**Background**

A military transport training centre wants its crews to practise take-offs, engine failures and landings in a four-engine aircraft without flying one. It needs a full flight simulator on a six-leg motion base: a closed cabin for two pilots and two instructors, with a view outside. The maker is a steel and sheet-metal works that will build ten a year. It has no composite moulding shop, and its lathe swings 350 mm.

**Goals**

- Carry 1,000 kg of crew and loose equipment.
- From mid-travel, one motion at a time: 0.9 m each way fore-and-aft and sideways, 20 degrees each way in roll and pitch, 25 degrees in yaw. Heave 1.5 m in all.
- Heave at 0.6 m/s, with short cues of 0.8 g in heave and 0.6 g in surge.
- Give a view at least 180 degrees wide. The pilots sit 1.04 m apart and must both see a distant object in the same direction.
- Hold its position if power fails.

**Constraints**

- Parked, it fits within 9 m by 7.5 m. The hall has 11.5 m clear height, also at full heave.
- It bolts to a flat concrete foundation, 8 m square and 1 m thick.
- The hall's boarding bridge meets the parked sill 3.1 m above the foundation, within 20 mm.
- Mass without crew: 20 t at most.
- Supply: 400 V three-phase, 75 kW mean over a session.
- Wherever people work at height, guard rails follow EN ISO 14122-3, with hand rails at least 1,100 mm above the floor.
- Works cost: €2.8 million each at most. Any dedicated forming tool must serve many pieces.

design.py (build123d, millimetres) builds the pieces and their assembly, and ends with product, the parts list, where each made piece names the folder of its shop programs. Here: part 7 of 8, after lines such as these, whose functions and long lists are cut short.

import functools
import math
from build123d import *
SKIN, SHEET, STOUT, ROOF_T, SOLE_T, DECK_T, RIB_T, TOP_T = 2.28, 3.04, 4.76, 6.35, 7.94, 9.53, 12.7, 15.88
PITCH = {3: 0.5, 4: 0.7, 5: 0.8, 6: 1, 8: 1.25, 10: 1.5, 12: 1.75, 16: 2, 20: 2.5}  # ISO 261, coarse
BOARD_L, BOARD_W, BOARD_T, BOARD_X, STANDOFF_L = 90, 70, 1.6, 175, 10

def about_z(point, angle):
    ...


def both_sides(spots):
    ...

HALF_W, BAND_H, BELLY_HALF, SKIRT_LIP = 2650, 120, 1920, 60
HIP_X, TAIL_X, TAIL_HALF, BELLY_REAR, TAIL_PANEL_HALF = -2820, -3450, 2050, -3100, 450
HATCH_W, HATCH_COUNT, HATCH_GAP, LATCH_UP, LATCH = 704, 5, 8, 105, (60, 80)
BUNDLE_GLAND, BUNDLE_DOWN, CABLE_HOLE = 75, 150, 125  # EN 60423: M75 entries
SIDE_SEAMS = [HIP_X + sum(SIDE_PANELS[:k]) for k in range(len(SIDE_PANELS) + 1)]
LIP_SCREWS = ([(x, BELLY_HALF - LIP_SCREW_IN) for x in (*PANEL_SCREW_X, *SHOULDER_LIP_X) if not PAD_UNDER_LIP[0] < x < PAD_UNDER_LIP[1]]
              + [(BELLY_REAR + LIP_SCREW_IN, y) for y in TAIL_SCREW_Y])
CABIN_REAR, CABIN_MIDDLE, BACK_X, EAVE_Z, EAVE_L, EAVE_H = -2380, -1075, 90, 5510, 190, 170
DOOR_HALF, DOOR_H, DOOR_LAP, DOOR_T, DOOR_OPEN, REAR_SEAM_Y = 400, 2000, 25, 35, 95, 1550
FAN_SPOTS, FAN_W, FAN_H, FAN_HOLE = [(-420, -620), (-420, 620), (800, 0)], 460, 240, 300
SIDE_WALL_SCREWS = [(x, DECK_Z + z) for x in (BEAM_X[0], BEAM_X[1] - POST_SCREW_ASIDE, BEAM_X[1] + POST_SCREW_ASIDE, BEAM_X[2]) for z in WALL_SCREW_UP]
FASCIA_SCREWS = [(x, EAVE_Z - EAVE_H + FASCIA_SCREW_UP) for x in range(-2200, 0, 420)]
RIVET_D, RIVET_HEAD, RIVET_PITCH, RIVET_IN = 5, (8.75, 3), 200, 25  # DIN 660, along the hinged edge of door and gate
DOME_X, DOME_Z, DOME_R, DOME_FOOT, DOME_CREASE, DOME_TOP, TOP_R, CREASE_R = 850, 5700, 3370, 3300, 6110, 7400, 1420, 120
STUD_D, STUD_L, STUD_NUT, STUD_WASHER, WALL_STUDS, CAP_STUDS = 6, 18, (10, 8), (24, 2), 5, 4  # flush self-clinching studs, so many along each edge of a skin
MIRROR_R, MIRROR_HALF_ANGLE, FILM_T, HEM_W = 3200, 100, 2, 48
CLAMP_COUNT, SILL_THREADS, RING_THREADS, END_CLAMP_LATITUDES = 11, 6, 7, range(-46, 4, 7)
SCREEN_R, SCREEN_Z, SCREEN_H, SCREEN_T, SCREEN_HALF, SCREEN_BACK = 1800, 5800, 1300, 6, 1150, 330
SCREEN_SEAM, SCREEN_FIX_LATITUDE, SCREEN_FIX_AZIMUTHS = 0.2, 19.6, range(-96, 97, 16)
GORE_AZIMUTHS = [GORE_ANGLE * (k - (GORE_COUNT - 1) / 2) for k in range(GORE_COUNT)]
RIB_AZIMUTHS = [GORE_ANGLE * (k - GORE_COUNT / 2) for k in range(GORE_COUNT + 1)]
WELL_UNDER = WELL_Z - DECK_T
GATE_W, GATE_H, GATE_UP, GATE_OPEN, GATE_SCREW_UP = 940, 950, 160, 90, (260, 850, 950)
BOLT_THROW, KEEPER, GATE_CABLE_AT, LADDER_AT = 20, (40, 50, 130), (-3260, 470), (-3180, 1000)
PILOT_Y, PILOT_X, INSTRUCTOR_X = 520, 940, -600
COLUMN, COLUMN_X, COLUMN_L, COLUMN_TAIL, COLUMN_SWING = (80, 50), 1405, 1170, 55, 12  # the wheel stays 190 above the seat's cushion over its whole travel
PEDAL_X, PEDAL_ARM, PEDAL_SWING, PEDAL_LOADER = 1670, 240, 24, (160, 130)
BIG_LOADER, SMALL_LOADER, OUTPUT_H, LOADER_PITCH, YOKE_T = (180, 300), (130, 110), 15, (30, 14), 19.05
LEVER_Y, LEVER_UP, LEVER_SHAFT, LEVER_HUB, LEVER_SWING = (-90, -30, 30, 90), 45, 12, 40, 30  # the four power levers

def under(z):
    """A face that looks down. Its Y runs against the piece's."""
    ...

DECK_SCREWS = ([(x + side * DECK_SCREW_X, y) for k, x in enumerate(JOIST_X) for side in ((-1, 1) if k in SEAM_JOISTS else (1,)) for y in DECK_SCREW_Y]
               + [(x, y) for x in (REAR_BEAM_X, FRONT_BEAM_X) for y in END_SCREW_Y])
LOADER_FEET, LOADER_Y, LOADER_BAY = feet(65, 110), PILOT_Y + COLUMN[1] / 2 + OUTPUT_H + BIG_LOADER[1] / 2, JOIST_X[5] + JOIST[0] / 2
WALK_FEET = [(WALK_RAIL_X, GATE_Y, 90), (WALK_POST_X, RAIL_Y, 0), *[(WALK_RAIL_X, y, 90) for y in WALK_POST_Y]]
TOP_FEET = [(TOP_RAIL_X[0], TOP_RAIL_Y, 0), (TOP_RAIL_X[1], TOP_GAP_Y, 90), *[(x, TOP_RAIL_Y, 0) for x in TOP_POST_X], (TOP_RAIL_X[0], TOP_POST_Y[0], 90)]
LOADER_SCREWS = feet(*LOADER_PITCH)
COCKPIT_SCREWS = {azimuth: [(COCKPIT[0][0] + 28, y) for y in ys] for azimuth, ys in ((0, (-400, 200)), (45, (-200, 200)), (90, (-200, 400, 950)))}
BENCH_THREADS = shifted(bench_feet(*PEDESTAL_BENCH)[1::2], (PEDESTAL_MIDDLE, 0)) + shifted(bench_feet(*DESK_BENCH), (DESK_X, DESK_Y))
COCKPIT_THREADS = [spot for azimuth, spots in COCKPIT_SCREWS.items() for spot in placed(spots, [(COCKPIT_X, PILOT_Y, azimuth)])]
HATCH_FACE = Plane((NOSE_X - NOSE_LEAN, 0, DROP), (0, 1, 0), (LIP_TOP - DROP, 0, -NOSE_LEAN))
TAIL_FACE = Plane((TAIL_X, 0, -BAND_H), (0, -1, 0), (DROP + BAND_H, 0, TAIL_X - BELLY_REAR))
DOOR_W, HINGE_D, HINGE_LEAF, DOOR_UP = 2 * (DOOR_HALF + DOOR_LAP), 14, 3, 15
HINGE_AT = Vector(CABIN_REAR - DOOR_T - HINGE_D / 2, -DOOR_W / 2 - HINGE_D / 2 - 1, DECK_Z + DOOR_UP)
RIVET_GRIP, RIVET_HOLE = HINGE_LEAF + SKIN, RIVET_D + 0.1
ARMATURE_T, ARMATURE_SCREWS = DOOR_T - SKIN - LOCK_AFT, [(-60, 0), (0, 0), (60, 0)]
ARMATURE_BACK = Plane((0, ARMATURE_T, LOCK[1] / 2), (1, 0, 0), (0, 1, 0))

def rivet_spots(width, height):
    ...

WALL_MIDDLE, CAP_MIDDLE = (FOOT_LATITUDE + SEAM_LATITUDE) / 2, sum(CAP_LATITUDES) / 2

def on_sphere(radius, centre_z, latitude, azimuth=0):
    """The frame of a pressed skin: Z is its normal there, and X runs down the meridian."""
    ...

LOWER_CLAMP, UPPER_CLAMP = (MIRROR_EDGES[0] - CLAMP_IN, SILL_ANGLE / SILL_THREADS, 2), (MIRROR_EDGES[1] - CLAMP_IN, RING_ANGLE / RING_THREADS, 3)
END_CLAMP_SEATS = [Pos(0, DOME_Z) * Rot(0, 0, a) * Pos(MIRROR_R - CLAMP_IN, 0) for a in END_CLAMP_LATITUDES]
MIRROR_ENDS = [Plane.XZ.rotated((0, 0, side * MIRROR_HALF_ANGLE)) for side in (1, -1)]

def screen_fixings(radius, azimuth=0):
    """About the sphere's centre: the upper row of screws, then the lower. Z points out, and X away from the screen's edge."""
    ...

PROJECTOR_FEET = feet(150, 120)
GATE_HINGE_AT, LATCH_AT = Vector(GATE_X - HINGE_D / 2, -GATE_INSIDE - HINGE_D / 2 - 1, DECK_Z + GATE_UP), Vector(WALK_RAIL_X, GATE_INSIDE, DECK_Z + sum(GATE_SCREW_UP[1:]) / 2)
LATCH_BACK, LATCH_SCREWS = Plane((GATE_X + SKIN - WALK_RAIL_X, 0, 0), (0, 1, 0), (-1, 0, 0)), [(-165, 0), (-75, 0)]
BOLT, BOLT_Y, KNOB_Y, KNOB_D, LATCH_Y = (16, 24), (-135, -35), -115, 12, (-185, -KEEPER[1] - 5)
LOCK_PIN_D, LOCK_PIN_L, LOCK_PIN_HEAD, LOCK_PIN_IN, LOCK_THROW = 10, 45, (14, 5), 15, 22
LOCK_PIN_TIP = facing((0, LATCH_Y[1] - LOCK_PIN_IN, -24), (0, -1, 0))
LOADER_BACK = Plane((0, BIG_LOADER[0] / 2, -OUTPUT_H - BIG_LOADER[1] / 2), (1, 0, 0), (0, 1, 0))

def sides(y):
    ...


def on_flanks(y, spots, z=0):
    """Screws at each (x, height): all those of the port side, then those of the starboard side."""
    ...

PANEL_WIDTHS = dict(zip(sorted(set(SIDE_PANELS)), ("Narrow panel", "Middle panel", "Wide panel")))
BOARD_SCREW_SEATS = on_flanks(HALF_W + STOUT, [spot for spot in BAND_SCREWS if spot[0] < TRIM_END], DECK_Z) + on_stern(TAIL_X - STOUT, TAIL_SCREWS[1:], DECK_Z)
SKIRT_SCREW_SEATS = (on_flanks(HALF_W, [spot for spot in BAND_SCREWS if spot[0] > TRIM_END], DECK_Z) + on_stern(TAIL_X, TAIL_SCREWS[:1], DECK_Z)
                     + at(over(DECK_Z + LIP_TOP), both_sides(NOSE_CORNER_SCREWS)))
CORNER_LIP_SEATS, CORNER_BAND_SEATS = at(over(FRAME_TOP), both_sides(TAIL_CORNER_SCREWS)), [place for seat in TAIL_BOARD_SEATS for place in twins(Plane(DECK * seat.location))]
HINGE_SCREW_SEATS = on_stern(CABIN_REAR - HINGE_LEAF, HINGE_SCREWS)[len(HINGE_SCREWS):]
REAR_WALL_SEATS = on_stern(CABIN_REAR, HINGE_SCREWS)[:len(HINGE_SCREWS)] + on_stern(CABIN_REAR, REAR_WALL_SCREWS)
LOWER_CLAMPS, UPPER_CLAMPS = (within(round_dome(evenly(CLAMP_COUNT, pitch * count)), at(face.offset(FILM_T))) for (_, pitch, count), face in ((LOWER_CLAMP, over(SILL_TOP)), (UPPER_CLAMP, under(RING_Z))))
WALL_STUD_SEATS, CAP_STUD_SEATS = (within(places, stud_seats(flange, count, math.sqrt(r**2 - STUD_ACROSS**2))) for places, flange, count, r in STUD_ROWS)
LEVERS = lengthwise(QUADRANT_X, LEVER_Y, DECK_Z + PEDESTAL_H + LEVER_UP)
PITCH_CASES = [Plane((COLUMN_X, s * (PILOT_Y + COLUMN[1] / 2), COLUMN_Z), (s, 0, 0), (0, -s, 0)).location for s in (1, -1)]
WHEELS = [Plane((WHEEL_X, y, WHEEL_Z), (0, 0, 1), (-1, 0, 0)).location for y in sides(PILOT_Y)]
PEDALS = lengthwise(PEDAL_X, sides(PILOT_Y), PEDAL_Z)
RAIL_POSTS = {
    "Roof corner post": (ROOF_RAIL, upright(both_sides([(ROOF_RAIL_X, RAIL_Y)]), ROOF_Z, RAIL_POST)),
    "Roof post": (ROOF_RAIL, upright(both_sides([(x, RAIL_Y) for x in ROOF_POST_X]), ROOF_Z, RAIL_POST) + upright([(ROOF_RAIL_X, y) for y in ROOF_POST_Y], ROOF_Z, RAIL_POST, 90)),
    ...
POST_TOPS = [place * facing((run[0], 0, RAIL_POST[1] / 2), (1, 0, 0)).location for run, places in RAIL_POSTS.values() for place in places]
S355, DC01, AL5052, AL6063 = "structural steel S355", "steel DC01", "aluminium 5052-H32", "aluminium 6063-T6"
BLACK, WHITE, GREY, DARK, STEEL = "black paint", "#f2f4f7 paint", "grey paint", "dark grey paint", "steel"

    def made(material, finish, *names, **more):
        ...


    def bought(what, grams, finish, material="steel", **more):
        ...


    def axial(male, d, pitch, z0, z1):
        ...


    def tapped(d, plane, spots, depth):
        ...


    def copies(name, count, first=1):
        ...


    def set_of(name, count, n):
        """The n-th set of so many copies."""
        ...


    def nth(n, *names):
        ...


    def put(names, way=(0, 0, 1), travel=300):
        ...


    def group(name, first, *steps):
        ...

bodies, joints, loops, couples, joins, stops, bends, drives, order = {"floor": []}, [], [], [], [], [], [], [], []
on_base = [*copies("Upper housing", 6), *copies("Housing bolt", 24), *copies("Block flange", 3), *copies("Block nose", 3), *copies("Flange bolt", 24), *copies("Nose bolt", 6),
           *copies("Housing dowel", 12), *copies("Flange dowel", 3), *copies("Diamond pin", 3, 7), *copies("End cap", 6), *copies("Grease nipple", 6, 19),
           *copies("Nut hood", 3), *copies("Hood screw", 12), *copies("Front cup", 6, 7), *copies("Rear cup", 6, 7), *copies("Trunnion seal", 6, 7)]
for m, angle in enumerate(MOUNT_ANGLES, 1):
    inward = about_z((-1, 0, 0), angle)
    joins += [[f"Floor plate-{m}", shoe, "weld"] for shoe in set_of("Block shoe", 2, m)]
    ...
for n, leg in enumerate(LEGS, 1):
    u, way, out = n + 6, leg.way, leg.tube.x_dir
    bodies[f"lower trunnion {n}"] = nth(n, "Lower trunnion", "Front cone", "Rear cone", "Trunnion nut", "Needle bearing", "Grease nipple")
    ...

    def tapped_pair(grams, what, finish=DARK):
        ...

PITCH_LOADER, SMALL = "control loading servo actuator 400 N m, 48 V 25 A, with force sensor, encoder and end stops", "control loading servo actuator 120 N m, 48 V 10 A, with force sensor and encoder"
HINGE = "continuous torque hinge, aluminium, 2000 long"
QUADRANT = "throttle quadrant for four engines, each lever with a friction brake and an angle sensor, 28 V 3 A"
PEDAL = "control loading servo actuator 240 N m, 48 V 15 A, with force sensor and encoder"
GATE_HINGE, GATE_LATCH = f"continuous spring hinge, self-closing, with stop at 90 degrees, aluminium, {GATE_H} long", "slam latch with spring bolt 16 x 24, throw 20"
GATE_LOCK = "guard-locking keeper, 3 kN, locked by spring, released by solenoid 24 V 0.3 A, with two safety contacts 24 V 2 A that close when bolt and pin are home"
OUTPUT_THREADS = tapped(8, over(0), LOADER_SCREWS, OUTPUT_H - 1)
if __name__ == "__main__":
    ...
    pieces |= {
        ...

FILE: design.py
        **made(AL5052, WHITE, "Rear belly sheet", "Middle belly sheet", "Front belly sheet", "Hose sheet", "Pad sheet", "Keel sheet", "Nose sheet", "Belly tray", *PANEL_WIDTHS.values(),
               *[f"{side} {name}" for name in ("shoulder", "hip", "nose corner", "tail corner", "tail panel", "tail board", "wall end", "cap end") for side in ("Port", "Starboard")],
               "Tail middle", "Front hatch", "Outlet box", "Toe board", "Trim strip", "Rear side wall", "Front side wall", "Inner rear wall", "Outer rear wall", "Lintel",
               "Outer roof panel", "Inner roof panel", "Ceiling grille", "Door", "Inner back wall", "Outer back wall", "Back header", "Back wing", "Back gable", "Wall rim", "Cap rim", "House side", "House rear",
               "House cheek", "House hood", "Rear top plate", "Middle top plate", "Front top plate", "Dome collar", "Sill", "Wall gore", "Cap gore",
               "Walkway plate", "Cabin plate", "Passage plate", "Cockpit plate", "Dome plate", "Nose plate", "Wall rib", "Crease ring", "Cap rib", "Wall flange", "Cap flange",
               "Tail hatch", "Rack cover", "Fascia", "Post sole", "Top splice", "Collar foot", "Wall cleat", "Cap cleat", "Gate", "Rear well pan", "Front well pan", "Short cap rib"),
        **made(AL5052, BLACK, "Chamber end", "Lower film clamp", "Upper film clamp", "End film clamp", "Screen ring", "Screen cleat", "Tie plate", "Projector shelf", "Yoke"),
        **made(AL5052, DARK, "Port windscreen", "Starboard windscreen", "Service cover", "Cockpit front", "Port cockpit side", "Starboard cockpit side", "Cockpit roof", "Instrument panel", "Panel stand", "Pedestal", "Instructor desk",
               "Pedestal end", "Desk end", "Former", "Lower strap", "Window strap", "Crown strap"),
        **made(AL6063, DARK, "Hoop beam"),
        **made(AL6063, GREY, "Cabin post", "Seam post", "Corner post", "Side post", "Hinge post", "Lock post", "Roof beam", "Rear eave beam", "Front eave beam", "House post", "Shelf rail", "Shelf prop", "Middle shelf rib", "Outer shelf rib", "Hanger"),
        **made(AL6063, WHITE, "Roof corner post", "Roof post", "Roof side rail", "Roof rear rail", "Top end post", "Top post", "Top side rail", "Top rear rail", "Rail brace", "Gate post", "Walkway post", "Walkway rail"),
        **made(AL6063, BLACK, "Control column", "Screen arm", "Screen stile", "Screen tie"),
        **made("mild steel S235", BLACK, "Rudder bar"),
        **made("acrylic", "clear", "Window pane", "Windscreen pane"),
        **made("acrylic", "#d9dde2 plastic", "Screen middle", "Screen wing"),
        **made("FR4", "green plastic", "Interlock board"),
        **{name: {"bought": size} for size, names in {
            "ISO7380 M4x12": ["Display screw"], "ISO7380 M5x8": ["Panel screw", "Lip screw"], "CLINCH M5": ["Panel nut", "Lip nut", "Corner nut"], "ISO7380 M5x10": ["Grille screw"],
            "ISO7380 M6x10": ["Hatch screw", "Belly screw", "Gate screw"], "ISO7380 M6x12": ["Sill screw", "Roof unit screw", "Console screw", "Outlet screw", "Lamp screw", "Cleat screw", "Floor screw", "Handle screw", "Armature screw"],
            "ISO7380 M5x12": ["Hinge screw"], "ISO7380 M5x16": ["Corner screw"], f"RIVET {RIVET_D}x{RIVET_GRIP:g}": ["Door rivet", "Gate rivet"],
            "ISO7380 M6x16": ["Deck screw", "Air unit screw", "Film end screw"], "ISO7380 M6x20": ["Chassis screw", "Contactor screw", "Screen screw", "Film screw"], "ISO7380 M6x55": ["Keeper screw"],
            "ISO7380 M8x16": ["Seat screw", "Rack screw", "Pump screw", "Sole screw", "Collar screw", "Ladder screw"], "ISO7380 M8x20": ["Fan screw", "Projector screw", "Loader screw", "Rudder screw", "Stand screw", "Screen tie screw"],
            "ISO7380 M8x25": ["Splice screw", "Stile screw"], "ISO7380 M8x30": ["Yoke screw"], "ISO7380 M10x25": ["Top rail screw"], "ISO7380 M10x30": ["Walkway rail screw"], "ISO4762 M8x100": ["Loader bolt"],
            "ISO4762 M3x20": ["Interlock screw"], "ISO4762 M4x30": ["Magnet screw"], "ISO4762 M8x60": ["Column screw"], "ISO2338 10x50": ["Column pin"], "ISO4762 M8x90": ["Wheel loader screw"]}.items() for name in names},
        **{name: {"bought": size, "finish": WHITE} for name, size in {
            "Toe board screw": "ISO7380 M6x16", "Skirt screw": "ISO7380 M6x10", "Tail board screw": "ISO7380 M5x10", "Fascia screw": "ISO7380 M5x10",
            "Side wall screw": "ISO7380 M5x8", "Rear wall screw": "ISO7380 M5x8"}.items()},
        "Latch": bought("flush push-in panel latch 60 x 80", 90, "grey plastic", "PA6"),
        "Hatch lock": bought("push-in key lock for a 19 hole", 15, "brass", "brass"), "Tray handle": bought("T-handle 70 with a brass bush M6", 35, "black plastic", "PA6", threads=tapped(6, under(0), [(0, 0)], 12)),
        "Wall plug": bought("push-in cover plug for a 22 hole", 3, "black plastic", "HDPE"),
        "Hose cuff": bought("reducing duct cuff 430 to 290 with band clamp", 2500, "#d9b310 rubber", "rubber EPDM"),
        "Walkway grommet": bought("cable grommet 16 x 11, for 9.5 mm plate", 3, "black rubber", "rubber EPDM"),
        "Rail foot": bought("weld-on cast base 120 x 76 with a socket 100 deep, for a 50 x 50 rail post", 520, WHITE, "aluminium"),
        "Gate post leaf": bought(GATE_HINGE, 900, WHITE, "aluminium"), "Gate leaf": bought(GATE_HINGE, 500, WHITE, "aluminium"),
        "Gate latch": bought(GATE_LATCH, 1500, GREY, "aluminium", threads=tapped(6, LATCH_BACK, LATCH_SCREWS, 12)), "Gate bolt": bought(GATE_LATCH, 320, STEEL),
        "Gate keeper": bought(GATE_LOCK, 750, "#c0281e plastic", "aluminium"), "Lock pin": bought(GATE_LOCK, 30, STEEL),
        "Escape ladder": bought("roll-out escape ladder 6 m, anchored in its floor box", 14000, WHITE, "aluminium"),
        "Emergency lamp": bought("cabin lamp with emergency battery, 230 V 10 W", 900, "white plastic", "PC"), "Smoke detector": bought("smoke detector 28 V 20 mA", 250, "white plastic", "ABS"),
        "Combiner": bought("combiner glass 240 x 220 x 8 for a head-up display", 1050, "clear", "glass"),
        "Bundle gland": bought("cable gland M75 x 1.5 with strain relief, for 60 mm", 620, "nickel", "brass", threads=[axial(True, BUNDLE_GLAND, 1.5, 0, -16)]),
        "Gland nut": bought("lock nut M75 x 1.5", 55, "nickel", "brass", threads=[axial(False, BUNDLE_GLAND, 1.5, 0, 5)]),
        "Deck grommet": bought("cable grommet 125 x 115, for 9.5 mm plate", 35, "black rubber", "rubber EPDM"),
        "Roof grommet": bought("cable grommet 125 x 115, for 6.4 mm plate", 28, "black rubber", "rubber EPDM"),
        "Console grommet": bought("cable grommet 60 x 50, for 3 mm sheet", 9, "black rubber", "rubber EPDM"),
        "Hinge post leaf": bought(HINGE, 1400, WHITE, "aluminium"), "Hinge door leaf": bought(HINGE, 1300, WHITE, "aluminium"),
        "Door handle": bought("fixed pull handle with M30 stem", 450, STEEL, "zinc", threads=[axial(True, 30, 1.5, 0, -12)]),
        "Door magnet": bought("electromagnetic door lock 1800 N with door contact, 24 V 0.25 A, free without current", 1500, "aluminium", "aluminium"),
        "Armature": bought("armature plate 180 x 30 for an electromagnetic door lock", 500, "zinc steel", threads=tapped(6, ARMATURE_BACK, ARMATURE_SCREWS, ARMATURE_T)),
        "Door pull": bought("fixed pull handle with M30 socket", 450, STEEL, "zinc", threads=[axial(False, 30, 1.5, 0, 11)]),
        "Door stop": bought("self-adhesive floor door stop 50 x 60", 140, "black rubber", "rubber EPDM"),
        "Post cap": bought("ribbed end plug for square tube 50 x 50 x 5", 14, "white plastic", "HDPE"),
        "Roof fan": bought("roof extract fan 230 V 150 W, with cowl and upstand", 18000, BLACK),
        "Mirror film": bought("metallised polyester mirror film with punched edge strips", 18000, "chrome", "PET", flexible=True),
        "Screen bush": bought("isolating grommet for a 20 hole in 6 mm, with a flanged steel sleeve for M6", 9, "black rubber", "rubber EPDM"),
        "Skin stud": {"bought": f"STUD M{STUD_D}x{STUD_L}", "finish": WHITE},
        "Skin nut": bought("lock nut M6 with captive washer 24", 8, "zinc steel", threads=[axial(False, STUD_D, PITCH[STUD_D], 0, -STUD_NUT[1])]),
        "Projector": bought("simulation projector with shift lens, 230 V 900 W", 36000, BLACK, "aluminium", threads=tapped(8, under(0), PROJECTOR_FEET, 16)),
        "Overhead panel": tapped_pair(28000, "overhead switch panel, 28 V 6 A"), "Head-up display": tapped_pair(16000, "head-up display with combiner arm, 28 V 5 A", BLACK),
        "Throttle quadrant": tapped_pair(21000, QUADRANT), "Power lever": bought(QUADRANT, 250, BLACK, "aluminium"), "Monitor": tapped_pair(7000, "touch monitor 22 inch, 230 V 40 W", BLACK),
        "Display": bought("multifunction cockpit display 6 x 8 inch, 28 V 4 A", 6500, BLACK, "aluminium"),
        "Stop button": bought("emergency stop button 22 mm, two break contacts 24 V 3 A", 70, "#c0281e plastic", "PA6", threads=[axial(True, 22, 1.5, 0, -12)]),
        "Button nut": bought("lock ring M22 x 1.5", 3, "black plastic", "PA6", threads=[axial(False, 22, 1.5, 0, 5)]),
        "Seat": bought("crew seat with harness, on its own tracks with 200 of travel", 65000, "#3b4250 paint", "aluminium"),
        "Rack": bought("19 inch rack 40 U with computers, power supplies, breakers and residual current device, 400 V 16 A", 380000, GREY),
        "Vacuum pump": bought("mirror suction pump with regulator, 230 V 200 W", 18000, GREY, "aluminium"),
        "Air unit": bought("air handling unit, 400 V 1.5 kW, 290 spigot", 210000, "zinc steel"),
        "Chassis": bought("19 inch chassis 4 U with loader drives and interfaces, 48 V 50 A", 24000, GREY, "aluminium"),
        "Loader contactor": bought("enclosed pair of safety contactors in series, 48 V DC 80 A, with mirror contacts and two suppressed coils 24 V 0.1 A", 1400, GREY, "PA6"),
        "Spacer": bought("spacer sleeve 3.2 x 6 x 10", 0.3, "white plastic", "PA6"),
        "Column boot": bought("pleated lever boot, flange 230 x 120, 160 high, neck 75 x 47 when free", 280, "black rubber", "rubber CR"),
        "Pitch loader": bought(PITCH_LOADER, 42000, GREY, threads=tapped(8, LOADER_BACK, LOADER_FEET, 16)), "Pitch output": bought(PITCH_LOADER, 1300, STEEL, threads=OUTPUT_THREADS),
        "Small loader": bought(SMALL, 7500, BLACK, threads=tapped(8, under(-OUTPUT_H - SMALL_LOADER[1]), LOADER_SCREWS, 16)), "Small output": bought(SMALL, 1300, STEEL, threads=OUTPUT_THREADS),
        "Pedal loader": bought(PEDAL, 14000, BLACK, threads=tapped(8, under(-OUTPUT_H - PEDAL_LOADER[1]), LOADER_SCREWS, 16)), "Pedal output": bought(PEDAL, 1300, STEEL, threads=OUTPUT_THREADS),
    }

    # ------------------------------------------------------------ the platform's joins and its order of assembly
    def named(text):
        """Copies from "Name-1 2 3, Other-1"."""
        return [f"{name}-{k}" for name, numbers in (entry.rsplit("-", 1) for entry in text.split(", ")) for k in numbers.split()]

    def join(how, these, those):
        joins.extend([a, b, how] for a in named(these) for b in named(those))

    def pair(how, these, those):
        joins.extend([a, b, how] for a, b in zip(named(these), named(those), strict=True))

    def each(text, way=(0, 0, 1), travel=600):
        return [put(copy, way, travel) for copy in named(text)]

    def outward(name, azimuths, travel=600):
        return [put(f"{name}-{k}", about_z(AHEAD, a), travel) for k, a in enumerate(azimuths, 1)]

    def from_sides(*names, travel=900):
        return [put(f"{name}-{k}", way, travel) for name in names for k, way in ((1, PORT), (2, STARBOARD))]

    def row(count, first=1, step=1):
        return " ".join(str(first + k * step) for k in range(count))

    AHEAD, ASTERN, PORT, STARBOARD, BELOW = (1, 0, 0), (-1, 0, 0), (0, 1, 0), (0, -1, 0), (0, 0, -1)
    BASE_STEPS = len(order)

    # Frame, cabin, dome frame and rails are each welded and painted as a section, before their skins go on; the sections are then screwed together.

    def driven(name, seats):
        """Screws, in one step for each way that their heads look."""
        ways = [tuple(round(v, 4) for v in Plane(seat).z_dir) for seat in seats]
        return [put([f"{name}-{k}" for k, own in enumerate(ways, 1) if own == way], way, 30) for way in dict.fromkeys(ways)]
    def covered(name, sheet, cover, first, count, way, *more):
        """A sheet with its clinch nuts, and the cover that is screwed to them."""
        nuts = copies("Panel nut", count, first)
        joins.extend([nut, sheet, "press"] for nut in nuts)
        return group(name, sheet, *more, put(nuts, -Vector(way), 20), put(cover, way, 40), put(copies("Panel screw", count, first), way, 20))

    # Frame, belly, deck and skirt
    join("weld", "Main beam-1 2", f"Cross beam-1 2, Front cross beam-1, Joist-{row(8)}")
    join("weld", "Cross beam-1", "Spine-1, Rear stringer-1 2, Middle stringer-1 2, Pad-2")
    join("weld", "Cross beam-2", "Spine-1, Middle stringer-1 2, Front stringer-1 2, Pad-1 3")
    join("weld", "Front cross beam-1", "Front stringer-1 2, Outrigger-1 2")
    join("weld", "Nose sill-1", "Outrigger-1 2")
    pair("weld", "Pad-1 2 3", "Main beam-1, Spine-1, Main beam-2")
    join("weld", "Rear bearer-1 2 3 4", "Joist-1, End beam-1")
    join("weld", "Front bearer-1 2 3 4", "Joist-8, End beam-2")
    join("weld", "Edge beam-1 2", f"Joist-{row(8)}")
    pair("weld", f"Noggin-{row(7)} {row(7)}, Rear noggin-1 1", f"Joist-{row(7)} {row(7, 2)} 1, End beam-1")
    join("weld", "Loader bearer-1 2 3 4", "Joist-6 7")
    join("weld", "Sill stub-1 2 3", "End beam-1")
    pair("weld", "Block flange-1 2 3", "Block nose-1 2 3")
    pair("press", f"Deck grommet-{row(10)}, Walkway grommet-1 2", "Cabin plate-1 2, Cockpit plate-1 2 1 2, Passage plate-1 2, Cockpit plate-1 2, Walkway plate-1 2")
    join("clamp", "Hose cuff-1", "Air unit-1")
    pair("press", f"Latch-{row(7)}, Hatch lock-{row(5)}", f"Front hatch-{row(5)}, Tail hatch-1 2, Front hatch-{row(5)}")
    pair("press", "Column pin-1 2 3 4", "Control column-1 1 2 2")
    pair("glue", "Column boot-1 2", "Cockpit plate-1 2")
    order += [group(f"block flange {m}", f"Block flange-{m}", put(f"Block nose-{m}"), put([f"Flange dowel-{m}", f"Diamond pin-{m + 6}"], travel=50)) for m in (1, 2, 3)]
    order += [group(f"hatch {k}", f"Front hatch-{k}", put(nth(k, "Latch", "Hatch lock"), HATCH_FACE.z_dir, 40)) for k in range(1, HATCH_COUNT + 1)]
    FLANKS = named("Port hip-1, Narrow panel-1 2, Wide panel-1, Middle panel-1, Narrow panel-3, Middle panel-2, Narrow panel-4, Port shoulder-1"), named(
        "Starboard hip-1, Narrow panel-5 6, Wide panel-2, Middle panel-3, Narrow panel-7, Middle panel-4, Narrow panel-8, Starboard shoulder-1")
    lip_nuts = {}
    for k, (x, y) in enumerate(both_sides(LIP_SCREWS), 1):
        at_tail = "Tail middle-1" if abs(y) < TAIL_PANEL_HALF else named("Port tail panel-1, Starboard tail panel-1")[y < 0]
        panel = at_tail if x < HIP_X else FLANKS[y < 0][sum(x > seam for seam in SIDE_SEAMS[1:])]
        lip_nuts.setdefault(panel, put([], travel=10))["put"].append(f"Lip nut-{k}")
        joins += [[f"Lip nut-{k}", panel, "press"]]
    order += [group(panel.lower(), panel, lip_nuts[panel]) for flank in FLANKS for panel in flank if panel in lip_nuts]
    order += [group("tail middle", "Tail middle-1", lip_nuts["Tail middle-1"], put(copies("Bundle gland", 3), TAIL_FACE.z_dir, 30), put(copies("Gland nut", 3), -TAIL_FACE.z_dir, 30))]
    controls = []
    for k, side, inboard in ((1, "Port", STARBOARD), (2, "Starboard", PORT)):
        corner_nuts = copies("Corner nut", 8)[k - 1::2]
        joins += [[nut, f"{side} tail corner-1", "press"] for nut in corner_nuts]
        order += [group(f"tail hatch {k}", f"Tail hatch-{k}", put(f"Latch-{k + 5}", TAIL_FACE.z_dir, 40)),
                  group(f"tail corner {k}", f"{side} tail corner-1", put(corner_nuts[:2], BELOW, 20), put(corner_nuts[2:], -Plane(CORNER_BAND_SEATS[k - 1]).z_dir, 80)),
                  covered(f"tail panel {k}", f"{side} tail panel-1", f"@tail hatch {k}", 5 + 4 * k, 4, TAIL_FACE.z_dir, lip_nuts[f"{side} tail panel-1"]),
                  group(f"belly tray {k}", f"Belly tray-{k}", put(set_of("Tray handle", 4, k), BELOW, 30), put(set_of("Handle screw", 4, k), travel=30)),
                  group(f"cockpit floor {k}", f"Cockpit plate-{k}", put(nth(k, "Pedal loader", "Pedal output")), put(copies("Loader screw", 8)[2 - k::2], BELOW, 30), put(f"Rudder bar-{k}"),
                        put(set_of("Rudder screw", 4, k), travel=30))]
        controls += [put(f"@cockpit floor {k}"), {"put": nth(k, "Pitch loader", "Pitch output"), "path": [[0, 0, -200], Vector(inboard) * 100, [0, 0, -700]]},
                     put(copies("Loader bolt", 8)[k - 1::2], travel=120), put(f"Control column-{k}", travel=400),
                     put(set_of("Column screw", 4, k), inboard, 70), put(set_of("Column pin", 2, k), inboard, 70), put(f"Column boot-{k}", travel=1000),
                     put(nth(k, "Small loader", "Small output"), ASTERN, 30), put(set_of("Wheel loader screw", 4, k), AHEAD, 110),
                     put(f"Yoke-{k}", ASTERN, 30), put(set_of("Yoke screw", 4, k), ASTERN, 40)]
    order += [
        group("platform", "Main beam-1", *each(f"Cross beam-1 2, Front cross beam-1, Main beam-2, Spine-1, Rear stringer-1 2, Middle stringer-1 2, Front stringer-1 2, Joist-{row(8)}"),
              *each("Rear bearer-1 2 3 4, Front bearer-1 2 3 4, End beam-1 2, Edge beam-1 2"), put(named(f"Noggin-{row(7)}, Rear noggin-1, Loader bearer-1 2 3 4, Sill stub-1 2 3")),
              *each("Outrigger-1 2, Nose sill-1", AHEAD), *each("Pad-1 2 3", BELOW),
              *[put(f"@block flange {m}", BELOW) for m in (1, 2, 3)], put(copies("Flange bolt", 24), BELOW, 150), put(copies("Nose bolt", 6), BELOW, 120),
              put("Air unit-1", ASTERN, 1500), put(copies("Air unit screw", 4), travel=30), put(copies("Chassis", 4) + copies("Loader contactor", 2), AHEAD),
              put(copies("Chassis screw", 8) + copies("Contactor screw", 4), AHEAD, 30),
              put(copies("Spacer", 4), AHEAD, 20), put("Interlock board-1", AHEAD, 20), put(copies("Interlock screw", 4), AHEAD, 30),
              *each("Walkway plate-1 2, Cabin plate-1 2, Passage plate-1 2, Dome plate-1 2, Nose plate-1 2"), *controls, put(copies("Deck screw", 2 * len(DECK_SCREWS)), travel=30),
              put(copies("Deck grommet", 10) + copies("Walkway grommet", 2), travel=30),
              *[put(f"@{panel.lower()}" if panel in lip_nuts else panel, way, 900) for flank, way in zip(FLANKS, (PORT, STARBOARD)) for panel in flank],
              put("@tail panel 1", ASTERN, 500), put("@tail panel 2", ASTERN, 500), put("@tail middle", ASTERN, 500), put("@tail corner 1", about_z(AHEAD, 135)), put("@tail corner 2", about_z(AHEAD, -135)),
              put(named("Port nose corner-1, Starboard nose corner-1"), AHEAD, 1200), *[put(f"@hatch {k}", AHEAD) for k in range(1, HATCH_COUNT + 1)], put(copies("Hatch screw", 10), travel=30),
              *from_sides("Toe board", "Trim strip"), put(named("Port tail board-1, Starboard tail board-1"), ASTERN, 700), *driven("Toe board screw", BOARD_SCREW_SEATS),
              *driven("Skirt screw", SKIRT_SCREW_SEATS), *driven("Corner screw", CORNER_LIP_SEATS), *driven("Tail board screw", CORNER_BAND_SEATS),
              put(named("Rear belly sheet-1 2, Middle belly sheet-1 2, Front belly sheet-1 2, Hose sheet-1, Pad sheet-1, Keel sheet-1, Nose sheet-1"), BELOW), put("@belly tray 1", BELOW), put("@belly tray 2", BELOW),
              put(copies("Belly screw", 60) + copies("Sill screw", 10) + copies("Lip screw", 2 * len(LIP_SCREWS)), BELOW, 30), put("Hose cuff-1", BELOW), put("Outlet box-1"), put(copies("Outlet screw", 6), travel=30)),
        put("@platform", travel=500), put(copies("Housing bolt", 24), BELOW, 280), put(copies("Nut hood", 3), BELOW, 240), put(copies("Hood screw", 12), BELOW, 30)]

    # Flight deck and equipment
    join("weld", "Instrument panel-1", "Panel stand-1 2")
    SHELL = "Port windscreen-1, Starboard windscreen-1, Cockpit front-1 2, Port cockpit side-1, Starboard cockpit side-1"
    SHELL_WAYS = [about_z(AHEAD, side * azimuth) for azimuth in COCKPIT_SCREWS for side in (1, -1)]
    PANES = "Windscreen pane-1 2, Window pane-1 2 3 4"
    pair("glue", f"{PANES}, Combiner-1 2", f"{SHELL}, Head-up display-1 2")
    # The shell is stitch welded to its straps, its roof and its two hoops, and painted, before panes and units go in.
    join("weld", "Cockpit roof-1", f"{SHELL}, Hoop beam-1 2")
    join("weld", "Port windscreen-1", "Starboard windscreen-1")
    for strap in ("Lower strap", "Window strap", "Crown strap"):
        joins += [[f"{strap}-{k + 1}", panel, "weld"] for k in range(4) for panel in named(SHELL)[k:k + 3:2]]
    pair("weld", "Former-1 2 3 4 1 3 2 4 1 2 3 4", "Hoop beam-1 1 2 2, Port cockpit side-1 1, Starboard cockpit side-1 1, Post sole-17 18 19 20")
    pair("press", f"Panel nut-{row(8)}", "Port cockpit side-1 1 1 1, Starboard cockpit side-1 1 1 1")
    for k, console in enumerate(named("Pedestal-1, Instructor desk-1 2"), 1):
        ends, grommets = named("Pedestal end-1 2, Desk end-1 2 3 4")[2 * k - 2:2 * k], set_of("Console grommet", 2, k)
        joins += [[end, console, "weld"] for end in ends] + [[grommet, end, "press"] for grommet, end in zip(grommets, ends)]
        order += [group(f"console {k}", console, *[put(copy, way, 40) for copy, way in zip(ends + grommets, (AHEAD, ASTERN) * 2)],
                        put(named(("Throttle quadrant-1, Power lever-1 2 3 4", "Monitor-1", "Monitor-2")[k - 1])), put(set_of("Console screw", 2, k), BELOW, 800), put(f"Stop button-{k}", travel=60),
                        put(f"Button nut-{k}", BELOW, 800)), put(f"@console {k}", travel=900)]
    order += [
        group("instruments", "Instrument panel-1", *from_sides("Panel stand", travel=30), put(copies("Display", 4), ASTERN, 200), put(copies("Display screw", 8), ASTERN, 30)), {"put": ["@instruments"], "path": [[0, 0, 20], [600, 0, 0]]},
        put(copies("Stand screw", 4) + copies("Floor screw", 2 * len(BENCH_THREADS)), travel=30),
        put(copies("Seat", 4), travel=1400), put(copies("Seat screw", 16), travel=30), put(copies("Rack", 4), travel=2000), put(copies("Rack screw", 16) + copies("Earth screw", 2, 4), travel=30), put(copies("Vacuum pump", 2)), put(copies("Pump screw", 4), travel=30),
        group("cockpit", "Cockpit roof-1", put(copies("Hoop beam", 2)), *[put(copy, way, 900) for copy, way in zip(named(SHELL), SHELL_WAYS)],
              *[put(copies(strap, 4), BELOW, 2000) for strap in ("Crown strap", "Window strap", "Lower strap")], put(copies("Former", 4), travel=2100), put(copies("Post sole", 4, 17), BELOW, 30),
              *[step for k, way in ((1, PORT), (2, STARBOARD)) for step in (put(set_of("Panel nut", 4, k), way, 20), put(f"Service cover-{k}", -Vector(way), 40), put(set_of("Panel screw", 4, k), -Vector(way), 20))],
              put(named("Overhead panel-1, Head-up display-1 2"), BELOW, 2000), put(copies("Roof unit screw", 6), travel=30), put(copies("Combiner", 2), ASTERN, 30),
              *[put(pane, way, 120) for pane, way in zip(named(PANES), SHELL_WAYS)]),
        put("@cockpit", travel=2000), put(copies("Floor screw", 2 * len(COCKPIT_THREADS), 2 * len(BENCH_THREADS) + 1) + copies("Sole screw", 8, 33), travel=30)]

    # Rails: the posts are threaded on, and welded
    for name, bars, threaded, ends in (
            ("roof port", "Roof side rail-1 2", [("Roof post-1 3", ASTERN)], "Roof corner post-1"), ("roof starboard", "Roof side rail-3 4", [("Roof post-2 4", ASTERN)], "Roof corner post-2"),
            ("roof rear", "Roof rear rail-1 2", [("Roof post-7 6 5", STARBOARD), ("Roof post-8 9", PORT)], "Roof corner post-1 2"),
            ("top port", "Top side rail-1 2", [("Top post-5 3 1", ASTERN)], "Top end post-1 3"), ("top starboard", "Top side rail-3 4", [("Top post-6 4 2", ASTERN)], "Top end post-2 4"),
            ("top rear", "Top rear rail-1 2", [("Top post-7", STARBOARD), ("Top post-8", PORT)], "Top end post-1 2"),
            ("walkway port", "Walkway rail-1 2", [("Walkway post-1", AHEAD), ("Walkway post-5 3", STARBOARD)], "Gate post-1"),
            ("walkway starboard", "Walkway rail-3 4", [("Walkway post-2", AHEAD), ("Walkway post-6 4", PORT)], "Gate post-2")):
        join("weld", bars, ", ".join([posts for posts, _ in threaded] + [ends]))
        order += [group(f"rail {name}", named(bars), *[put(named(posts), way, 3600) for posts, way in threaded])]

    # Cabin, and the wall that closes the dome
    POSTS = "Lock post-1, Hinge post-1, Seam post-1 2, Corner post-1 2, Seam post-3 4, Cabin post-1 2 3 4, Side post-1 2"
    DOOR_RIVETS, GATE_RIVETS = copies("Door rivet", len(rivet_spots(DOOR_W, DOOR_H))), copies("Gate rivet", len(rivet_spots(GATE_W, GATE_H)))
    pair("weld", POSTS, f"Post sole-{row(14)}")
    pair("weld", POSTS, "Roof beam-1 1 1 1 1 1 2 2 3 3 3 3 3 3")
    join("weld", "Rear eave beam-1 2", "Roof beam-1 2")
    join("weld", "Front eave beam-1 2", "Roof beam-2 3")
    join("weld", "Lintel-1", "Roof beam-1")
    join("weld", "Outer roof panel-1 2, Inner roof panel-1 2", "Roof beam-1 2 3")
    pair("weld", "Rear eave beam-1 2, Front eave beam-1 2", "Outer roof panel-2 1 2 1")
    pair("press", "Roof grommet-1 2", "Inner roof panel-1 2")
    pair("weld", "Inner back wall-1 2 1 2, Outer back wall-1 2 1 2, Back header-1", "Cabin post-1 2 3 4 3 4, Side post-1 2, Roof beam-3")
    pair("weld", "Back wing-1 2 1 2, Back wing-1 2", "Inner back wall-1 2, Outer back wall-1 2, Back gable-1 2")

    pair("weld", "Back wing-1 2, Back gable-1 2, Wall rim-1 2 1 2, Cap rim-1 2", "House post-3 4 3 4, Outer back wall-1 2, Back wing-1 2, Back gable-1 2")
    pair("weld", "House post-1 2 3 4, Shelf prop-1 2 1 2", "Outer roof panel-2 1 2 1, Inner roof panel-2 1, Shelf rail-2 2")
    pair("weld", "Shelf rail-1 1 2 2 3 3 4 4", "House post-1 2 3 4 1 2 3 4")
    join("weld", "Middle shelf rib-1, Outer shelf rib-1 2", "Shelf rail-1 2, Projector shelf-1")
    join("weld", "Rear top plate-1", "House post-1 2 3 4, Shelf rail-3")
    join("weld", "Rear well pan-1", "Rear top plate-1, House post-3 4, Shelf rail-4, Top splice-1")
    pair("weld", f"Roof corner post-1 2, Roof post-{row(9)}", "Outer roof panel-2 1 2 1 2 1 1, Inner roof panel-1 1 2, Outer roof panel-2")
    pair("weld", "House side-1 2 1 2", "House post-1 2 3 4")
    join("weld", "House rear-1", "House post-1 2")
    pair("press", f"Wall plug-{row(6)}", "Outer back wall-1 1 1 2 2 2")
    pair("weld", "House cheek-1 2 1 2 1 2", "House side-1 2, House hood-1 2, Outer roof panel-2 1")
    join("glue", "Door stop-1", "Walkway plate-2")
    UNDER_EAVE = [[-100, 0, 0], [0, 0, -2600]]
    order += [
        *[group(f"back wall {k}", f"Inner back wall-{k}", *[put(copy, AHEAD, 100) for copy in nth(k, "Outer back wall", "Back wing", "Back gable")]) for k in (1, 2)],
        *[covered(f"rear wall {k}", sheet, f"Rack cover-{k}", 11 + 6 * k, 6, ASTERN) for k, sheet in enumerate(named("Inner rear wall-1 2, Outer rear wall-1 2"), 1)],
        group("cabin", "Roof beam-1", *each("Rear eave beam-1 2, Roof beam-2, Front eave beam-1 2, Roof beam-3"), put(named(POSTS), BELOW), put(copies("Post sole", 14), BELOW),
              put(named("Outer roof panel-1 2, Inner roof panel-1 2")), put(named("House post-1 2 3 4, Shelf prop-1 2")), put(copies("Shelf rail", 2), travel=1400), put(named("Middle shelf rib-1, Outer shelf rib-1 2")),
              put("Projector shelf-1"), put(named("Shelf rail-3 4"), travel=600), put("Rear well pan-1", travel=600), put("Rear top plate-1"), put("Top splice-1", BELOW), *from_sides("House side", "House cheek"), *each("House hood-1 2", (-0.8, 0, 0.6), 1100),
              put("@rail roof port", travel=1200), put("@rail roof starboard", travel=1200), put(copies("Roof corner post", 2)), put("@rail roof rear", travel=1200),
              {"put": ["Lintel-1"], "path": UNDER_EAVE}, put("@back wall 1", AHEAD, 900), put("@back wall 2", AHEAD, 900), put("Back header-1", AHEAD), *each("House rear-1, Cap rim-1 2, Wall rim-1 2", ASTERN, 900),
              put("Door magnet-1", STARBOARD, 30), put(copies("Magnet screw", 3), STARBOARD, 40), put(copies("Roof grommet", 2), travel=30), put(copies("Ceiling grille", 2), BELOW, 200),
              put(named("Emergency lamp-1 2, Smoke detector-1"), BELOW), put(copies("Grille screw", 8) + copies("Lamp screw", 6), BELOW, 30),
              {"put": copies("Projector", 3), "path": [[0, 0, 50], [1000, 0, 0]]}, put(copies("Projector screw", 12), BELOW, 30),
              *[{"put": [f"@rear wall {k}"], "path": UNDER_EAVE} for k in (1, 2, 3, 4)], *driven("Rear wall screw", REAR_WALL_SEATS)),
        put("@cabin", travel=2600),
        *[{"put": [copy for sole in soles[k::2] for copy in set_of("Sole screw", 2, sole)], "path": [[0, 0, 170], [x, 0, 0], [0, y, 0]]}
          for soles, x in ((range(1, 9), 60), (range(9, 15), -60)) for k, y in enumerate(sides(2400))],
        *[{"put": [f"{name}-{k}"], "path": [[-100, 0, 170], [0, y, 0]]} for name in ("Front side wall", "Rear side wall", "Fascia") for k, y in enumerate(sides(900), 1)],
        *driven("Side wall screw", on_flanks(HALF_W, SIDE_WALL_SCREWS)), *driven("Fascia screw", on_flanks(HALF_W, FASCIA_SCREWS)),
        group("door", "Door-1", put("Door handle-1", ASTERN, 60), put("Door pull-1", AHEAD, 40), put("Armature-1", AHEAD, 40), put(copies("Armature screw", 3), ASTERN, 20),
              put(named("Hinge post leaf-1, Hinge door leaf-1"), ASTERN, 60), put(DOOR_RIVETS, ASTERN, 20)),
        {"put": ["@door"], "path": [[-300, 0, 0], [0, 0, 2600]]}, *driven("Hinge screw", HINGE_SCREW_SEATS), put("Door stop-1")]

    # Dome, mirror, screen and projectors
    pair("weld", "Dome collar-1 2 3 4 1 2 3 4", "Collar foot-1 2 3 4, Sill-1 2 3 4")
    pair("weld", f"Wall rib-{row(10)}", "Sill-1 1 2 2 2 3 3 3 4 4")
    CAP_RIBS = f"Short cap rib-1, Cap rib-{row(8)}, Short cap rib-2"
    pair("weld", f"Wall rib-{row(10)}, {CAP_RIBS}", "Crease ring-1 1 2 2 3 3 4 4 5 5 1 1 2 2 3 3 4 4 5 5")
    pair("weld", "Sill-1 2 3, Crease ring-1 2 3 4", "Sill-2 3 4, Crease ring-2 3 4 5")
    pair("weld", CAP_RIBS, "Middle top plate-1 1, Front top plate-1 1 1 1 1 1, Middle top plate-1 1")
    join("weld", "Front well pan-1", "Middle top plate-1, Short cap rib-1 2")
    join("weld", "Middle top plate-1", "Front top plate-1")
    # Each skin laps 39 on the flanges of two ribs. Flush studs, pressed in before it is painted, locate it, draw the bond shut and leave the outside smooth.
    WALL_SKINS, CAP_SKINS = named(f"Starboard wall end-1, Wall gore-{row(9)}, Port wall end-1"), named(f"Starboard cap end-1, Cap gore-{row(9)}, Port cap end-1")
    stud_skins = []
    for skins, ribs, name, count in ((WALL_SKINS, f"Wall rib-{row(10)}", "Wall", WALL_STUDS), (CAP_SKINS, CAP_RIBS, "Cap", CAP_STUDS)):
        for k, own_rib in enumerate(named(ribs), 1):
            joins += [[f"{name} flange-{k}", own_rib, "weld"], *[[copy, f"{name} flange-{k}", "glue"] for copy in skins[k - 1:k + 1]]]
            stud_skins += skins[k - 1:k + 1] * count
    joins += [[f"Skin stud-{k}", copy, "press"] for k, copy in enumerate(stud_skins, 1)]
    pair("glue", f"Wall cleat-{row(8)}, Cap cleat-{row(6)}", "Port wall end-1 1 1 1, Starboard wall end-1 1 1 1, Port cap end-1 1 1, Starboard cap end-1 1 1")
    # The film's hems are the gaskets of the room behind it. Beads of sealant between skin and frame make that room airtight, and those along the rear wall and round the well shut out light and dust; they are not drawn
    pair("weld", "Chamber end-1 2 1 2", "Sill-4 1, Crease ring-5 1")
    # The screen's three panels are joined into one shell with a clear two-part acrylic cement, and the seams polished; its screws carry it.
    join("glue", "Screen middle-1", "Screen wing-1 2")
    screen_seats = [Plane(seat) for seat in screen_fixings(SCREEN_R)]
    for k, seat in enumerate(screen_seats, 1):
        _, y, z = seat.origin
        panel = "Screen middle-1" if abs(y) < SCREEN_HALF else f"Screen wing-{1 + (y < 0)}"
        joins += [[f"Screen bush-{k}", panel, "press"], [f"Screen cleat-{k}", f"Screen ring-{1 + (y > 0) + 2 * (z < 0)}", "weld"]]
    pair("weld", "Screen ring-1 3, Screen stile-1 2 1 2", "Screen ring-2 4 4 3, Tie plate-3 4")
    pair("weld", "Screen tie-1 2 1 2", "Screen stile-1 2, Tie plate-1 2")
    pair("weld", "Screen arm-1 2 3 4, Hanger-1 2 3 4", "Screen ring-1 1 2 2, Screen arm-1 2 3 4")
    pair("weld", "Hanger-1 2 3 4", "Middle top plate-1, Front top plate-1 1, Middle top plate-1")
    # The dome's frame is welded aside, and gets its wall before film and screen go in. The film is unrolled in place, drawn taut and clamped bar by bar.
    cap_ribs = [put(copy, about_z(AHEAD, a), 600) for copy, a in zip(named(CAP_RIBS), RIB_AZIMUTHS)]
    studs, wall_pairs = [Plane(seat) for seat in WALL_STUD_SEATS + CAP_STUD_SEATS], len(WALL_STUD_SEATS) // 2
    skin_nuts = []
    for k, (first, second) in enumerate(zip(studs[::2], studs[1::2]), 1):
        inward = first.z_dir * -150
        clear = (first.origin + second.origin) / 2 + inward
        from_rear = [(Vector(CABIN_REAR, 0, EAVE_Z) - clear).normalized() * 300]
        under_fan = Vector(*FAN_SPOTS[2], WELL_UNDER - 100)
        beside_well = under_fan + Vector(clear.X - under_fan.X, clear.Y - under_fan.Y).normalized() * (TOP_R + 100)
        from_roof = [beside_well - clear, under_fan - beside_well, [0, 0, 600]]
        skin_nuts += [{"put": set_of("Skin nut", 2, k), "path": [inward, *(from_rear if k <= wall_pairs else from_roof)]}]
    fittings = {f"{side} {name.lower()} end-1": [put(set_of(f"{name} cleat", count, k), -Vector(way), 100)]
                for name, count in (("Wall", 4), ("Cap", 3)) for k, side, way in ((1, "Port", PORT), (2, "Starboard", STARBOARD))}

    def skins_on(skins, latitude):
        """Each gets its studs and fittings aside, and comes on along its middle normal."""
        ways = [Plane(on_sphere(0, 0, latitude, azimuth)).z_dir for azimuth in (-90, *GORE_AZIMUTHS, 90)]
        order.extend(group(copy.lower(), copy, *[put(f"Skin stud-{k + 1}", studs[k].z_dir, 25) for k, owner in enumerate(stud_skins) if owner == copy], *fittings.get(copy, [])) for copy in skins)
        return [put(f"@{copy.lower()}", way, 600) for copy, way in zip(skins, ways)]

    wall_skins, cap_skins = skins_on(WALL_SKINS, WALL_MIDDLE), skins_on(CAP_SKINS, CAP_MIDDLE)
    for k, side in ((0, -1), (-1, 1)):  # the cap's ends are tucked under the roof, and swung down onto their ribs
        cap_skins[k] = {"put": cap_skins[k]["put"], "turn": {"at": (DOME_X, side * TOP_R, DOME_TOP - 1 - SHEET), "axis": AHEAD, "angle": 9 * side}, "path": [[0, 600 * side, 0]]}
    film_clamps, film_screws = [], copies("Film screw", CLAMP_COUNT * (LOWER_CLAMP[2] + UPPER_CLAMP[2]))
    for name, places, screws, side in (("Lower", LOWER_CLAMPS, film_screws[:CLAMP_COUNT * LOWER_CLAMP[2]], 1), ("Upper", UPPER_CLAMPS, film_screws[CLAMP_COUNT * LOWER_CLAMP[2]:], -1)):
        film_clamps += [{"put": [f"{name} film clamp-{k}"], "path": [Plane(place).x_dir * -300 + (0, 0, 100 * side), [-600, 0, 0]]} for k, place in enumerate(places, 1)] + [put(screws, (0, 0, side), 30)]
    for k, side in ((1, 1), (2, -1)):
        way = MIRROR_ENDS[k - 1].z_dir * side
        film_clamps += [{"put": names, "path": [way * 20, MIRROR_ENDS[k - 1].x_dir * -600, [-900, 0, 0]]} for names in ([f"End film clamp-{k}"], set_of("Film end screw", len(END_CLAMP_SEATS), k))]
    cleats = len(SCREEN_FIX_AZIMUTHS)
    order += [
        group("front well", "Front well pan-1", put("Middle top plate-1")),
        group("top", "Screen ring-1", put("Screen ring-2"), put(set_of("Screen cleat", cleats, 1), BELOW, 100), put(copies("Screen arm", 4)), put(copies("Hanger", 4)), put("@front well", travel=600), put("Front top plate-1", travel=600)),
        group("screen cradle", "Screen ring-3", put("Screen ring-4"), put(set_of("Screen cleat", cleats, 2) + copies("Screen stile", 2), travel=100), put(named("Tie plate-3 4"), travel=30),
              put(copies("Screen tie", 2), ASTERN, 30), put(named("Tie plate-1 2"), ASTERN, 30)),
        group("dome", "Dome collar-1", *each("Dome collar-2 3 4, Sill-1 2 3 4"), put(copies("Collar foot", 4), BELOW), *outward("Wall rib", RIB_AZIMUTHS), *outward("Chamber end", sides(MIRROR_HALF_ANGLE)),
              *each(f"Crease ring-{row(5)}"), *cap_ribs[4:6], put("@top", ASTERN, 3000), *cap_ribs[:4], *cap_ribs[6:],
              *outward("Wall flange", RIB_AZIMUTHS), *outward("Cap flange", RIB_AZIMUTHS), *wall_skins, *skin_nuts[:wall_pairs], {"put": ["Mirror film-1"], "in_place": "opened"}, *film_clamps,
              {"put": ["@screen cradle"], "path": [[0, 0, -100], [-3000, 0, 0]]}, put(copies("Stile screw", 2), travel=40),
              *[{"put": [copy], "path": [Vector(way) * 120, [0, 0, -3500]]} for copy, way in zip(named("Screen middle-1, Screen wing-1 2"), (AHEAD, PORT, STARBOARD))],
              *[put(f"Screen {name}-{k}", seat.z_dir, 30) for k, seat in enumerate(screen_seats, 1) for name in ("bush", "screw")]),
        put("@dome", travel=4500), *[{"put": set_of("Collar screw", 8, k), "path": [[0, 0, 170], [0, y, 0]]} for k, y in ((1, -600), (2, 600))], put(copies("Splice screw", 5), travel=30),
        *cap_skins, *skin_nuts[wall_pairs:], put(copies("Cleat screw", 14) + copies("Screen tie screw", 2), ASTERN, 30), put(copies("Wall plug", 6), AHEAD, 20),
        put(copies("Roof fan", 3), travel=500), put(copies("Fan screw", 6), travel=30)]

    # The rails of top and walkway stand in cast bases, and the gate hangs between two of their posts
    def base_screws(name, places):
        """They come in from outside, under the lower rail."""
        ways = [(math.copysign(200, x), 0, 0) if angle else (0, side * 200, 0) for x, _, angle in places for side in (1, -1)]
        return [{"put": set_of(name, 2, k), "path": [[0, 0, 200], way]} for k, way in enumerate(ways, 1)]

    pair("weld", f"Rail foot-{row(20)}", f"Top end post-1 2 3 4, Top post-{row(8)}, Gate post-1 2, Walkway post-{row(6)}")
    pair("weld", "Rail brace-1 2 1 2", "Top end post-3 4, Post sole-15 16")
    order += [group("top rails", "@rail top port", put(named("Top end post-1 3")), put("@rail top rear"), put("Top end post-2"), put("@rail top starboard"), put("Top end post-4"), put(copies("Rail brace", 2), AHEAD),
                    put(copies("Post sole", 2, 15) + copies("Rail foot", 12), BELOW, 120)),
              put("@top rails", travel=1200), *base_screws("Top rail screw", TOP_FEET), put(copies("Sole screw", 4, 29), travel=30)]
    for k, side, y in ((1, "port", 2400), (2, "starboard", -2400)):
        order += [group(f"walkway {side}", f"@rail walkway {side}", put(f"Gate post-{k}"), put(copies("Rail foot", 8, 13)[k - 1::2], BELOW, 120)), {"put": [f"@walkway {side}"], "path": [[0, 0, 170], [0, y, 0]]}]
    order += [*base_screws("Walkway rail screw", WALK_FEET), put(copies("Post cap", len(POST_TOPS)), travel=30), put(named("Gate keeper-1, Lock pin-1"), STARBOARD, 30), put(copies("Keeper screw", 2), STARBOARD, 70),
              group("gate", "Gate-1", put(named("Gate latch-1, Gate bolt-1"), AHEAD, 60), put(named("Gate screw-4 5"), ASTERN, 20), put(named("Gate post leaf-1, Gate leaf-1"), ASTERN, 60), put(GATE_RIVETS, ASTERN, 20)),
              {"put": ["@gate"], "path": [[0, -BOLT_THROW, 0], [-300, 0, 0]]}, put(copies("Gate screw", 3), ASTERN, 20), put("Escape ladder-1"), put(copies("Ladder screw", 4), travel=30)]
    pair("press", f"Post cap-{row(len(POST_TOPS))}", ", ".join(f"{name}-{row(len(places))}" for name, (_, places) in RAIL_POSTS.items()))

    # ------------------------------------------------------------ flight controls, door and gate
    bodies["door"] = named("Door-1, Hinge door leaf-1, Door handle-1, Door pull-1, Armature-1, Armature screw-1 2 3") + DOOR_RIVETS
    joints += [{"name": "door", "type": "hinge", "on": "platform", "moves": "door", "at": HINGE_AT + (0, 0, DOOR_H / 2), "axis": (0, 0, 1), "range": [0, DOOR_OPEN], "holds_by": named("Hinge door leaf-1, Hinge post leaf-1")}]
    stops += [{"joint": "door", "at": 0, "between": named("Door-1, Inner rear wall-1")}, {"joint": "door", "at": DOOR_OPEN, "between": named("Door-1, Door stop-1")}]
    bodies["gate"], bodies["gate bolt"] = named("Gate-1, Gate leaf-1, Gate latch-1, Gate screw-4 5") + GATE_RIVETS, ["Gate bolt-1"]
    bodies["gate lock"] = ["Lock pin-1"]
    joints += [{"name": "gate bolt", "type": "slide", "on": "gate", "moves": "gate bolt", "at": LATCH_AT + (0, KNOB_Y, 0), "axis": STARBOARD, "range": [0, BOLT_THROW]},
               {"name": "gate lock", "type": "slide", "on": "platform", "moves": "gate lock", "at": LATCH_AT + LOCK_PIN_TIP.offset(-LOCK_PIN_L).origin, "axis": PORT, "range": [0, LOCK_THROW]},
               {"name": "gate", "type": "hinge", "on": "platform", "moves": "gate", "at": GATE_HINGE_AT + (0, 0, GATE_H / 2), "axis": (0, 0, 1), "range": [0, GATE_OPEN], "after": {"gate lock": LOCK_THROW, "gate bolt": BOLT_THROW},
                "holds_by": named("Gate bolt-1, Gate keeper-1")}]
    stops += [*[{"joint": "gate bolt", "at": end, "between": named("Gate bolt-1, Gate latch-1")} for end in (0, BOLT_THROW)],
              *[{"joint": "gate lock", "at": end, "between": named("Lock pin-1, Gate keeper-1")} for end in (0, LOCK_THROW)],
              {"joint": "gate", "at": 0, "between": named("Gate-1, Gate post-1")}, {"joint": "gate", "at": GATE_OPEN, "between": named("Gate leaf-1, Gate post leaf-1")}]
    for k, pivot in enumerate(LEVERS, 1):
        name, unit = f"power lever {k}", [f"Power lever-{k}", "Throttle quadrant-1"]
        bodies[name] = unit[:1]
        joints += [{"name": name, "type": "hinge", "on": "platform", "moves": name, "at": pivot.position, "axis": PORT, "range": [-LEVER_SWING, LEVER_SWING], "holds_by": unit}]
        stops += [{"joint": name, "at": end, "between": unit} for end in sides(LEVER_SWING)]
    for k, y in enumerate(sides(PILOT_Y), 1):
        bodies[f"column {k}"] = [*nth(k, "Pitch output", "Control column", "Small loader"), *set_of("Column screw", 4, k), *set_of("Column pin", 2, k), *set_of("Wheel loader screw", 4, k)]
        bodies[f"wheel {k}"] = [*nth(k, "Small output", "Yoke"), *set_of("Yoke screw", 4, k)]
        bodies[f"pedals {k}"] = [*nth(k, "Pedal output", "Rudder bar"), *set_of("Rudder screw", 4, k)]
        stops += [{"joint": f"column {k}", "at": end, "between": nth(k, "Pitch output", "Pitch loader")} for end in sides(COLUMN_SWING)]
        bends += [nth(k, "Column boot", "Control column")]
        for name, on, pivot, axis, swing, unit, torque in (
                (f"column {k}", "platform", PITCH_CASES[k - 1], (0, 1, 0), COLUMN_SWING, nth(k, "Pitch loader", "Pitch output"), 400),
                (f"wheel {k}", f"column {k}", WHEELS[k - 1], (1, 0, 0), 90, nth(k, "Small loader", "Small output"), 120),
                (f"pedals {k}", "platform", PEDALS[k - 1], (0, 0, 1), PEDAL_SWING, nth(k, "Pedal loader", "Pedal output"), 240)):
            joints += [{"name": name, "type": "hinge", "on": on, "moves": name, "at": (pivot * Pos(0, 0, -2 * OUTPUT_H)).position, "axis": axis, "range": [-swing, swing]}]
            drives += [{"joint": name, "by": unit, "rated": torque, "peak": torque, "speed": 180}]

    def copies_in(steps):
        return [copy for step in steps for copy in (copies_in(step["steps"]) if "group" in step else step["put"]) if copy[0] != "@"]

    moving = {copy for body in bodies.values() for copy in body}
    bodies["platform"] = on_base + [copy for copy in copies_in(order[BASE_STEPS:]) if copy not in moving and copy not in on_base]

    # ------------------------------------------------------------ cables
    # Supply rails, all from the floor cabinet, where the six servo drives, their contactors and the safety relay stand:
    # - 400 V three-phase, 40 A holding, 54 A lasting and 150 A peak a leg: breaker > drive n > motor cable 4 x 25 mm2 > bulkhead > power connector > stator n.
    #   The fourth core is the earth, which has a screw of its own on each floor plate and each motor.
    # - 5 V, 0.2 A a leg: drive n > feedback cable > bulkhead > signal connector > encoder n.
    # - 24 V, 2.1 A a leg, in the feedback cable: > leg board n, which fuses it, drives brake n when its RELEASE input is high,
    #   and returns HEALTHY while the stator's thermal switch and limit switch n are closed, and FLYING while park switch n is; without it the drive only creeps.
    #   24 V, 0.13 A: bulkhead 1 > beacon.
    # - A 48 V battery in the cabinet backs the drives and every 24 V rail, that of the stop chain on board too. When the mains fail the chain stays closed,
    #   and the drives let the legs down to the bridge against the braking resistors; so they do once a stop is reset.
    #   A drive that trips shorts its motor's phases while the brake shuts.
    # - 400 V three-phase and neutral, 2 x 32 A: the outer bundles > racks; 3 A: the middle bundle > air unit.
    #   The racks hold the breaker of every circuit on board, and earth the deck, to which cabin and dome are screwed.
    # - 230 V from the racks: projectors 4 A each, roof fans 0.7 A, suction pumps 1 A, monitors 0.2 A, lamps 0.05 A.
    # - 28 V, 35 A from the racks: overhead panel, head-up displays and smoke detector; through the outer chassis, displays and throttle quadrant.
    # - 48 V, 2 x 50 A: racks > loader contactors > inner chassis, whose drives feed the pitch loaders (25 A), the wheel loaders (10 A) and the pedal loaders (15 A).
    #   Their logic and data come from the outer chassis, which reads the contactors' mirror contacts, and enables the drives again only on the instructor's reset.
    # - 24 V, 1.1 A, always on: battery-backed rail of the cabinet > port bundle > terminals in the port rack > interlock board (J1) > the three stop buttons in series, on two channels.
    #   Each channel holds in one contactor of each pair (J8, J9), so that any stop button takes the power off all six loaders, parked or aloft, and then goes on through the gate's keeper (J7) to its relay.
    #   The first channel also feeds the door's magnet and passes its contact (J3), so that any stop button frees the door; the cabinet opens the magnet's return (J1.3) when parked.
    #   The bridge's docking switch (J1.4) feeds the solenoid of the gate's lock (J10): no stop and no power cut unlocks the gate.
    #   The relays' contacts go down the port bundle to the safety relay: the drives stop the legs, their contactors open, and the brakes fall in.
    def on(body, frame, *points):
        return [(body, frame.from_local_coords(point)) for point in points]

    def cable(d, start_way, run, end_way, finish="black rubber"):
        """At each point it heads along the longer of its two spans, and lies level where it is on the floor."""
        spans = [after - before for (_, before), (_, after) in zip(run, run[1:])]
        ways = [a * a.length + b * b.length for a, b in zip(spans, spans[1:])]
        ways = [start_way, *[(way.X, way.Y, way.Z * (point.Z > d / 2 + 1)) for way, (_, point) in zip(ways, run[1:])], end_way]
        return {"d": d, "finish": finish, "through": [[body, [round(v, 1) for v in point], [round(v, 3) for v in Vector(way).normalized()]] for (body, point), way in zip(run, ways)]}

    def terminal(terminals, name):
        return (*terminals[name], BOARD_T + 5)

    ABOVE, EARTH, cables = (0, 0, 1), "#8fb422 rubber", []
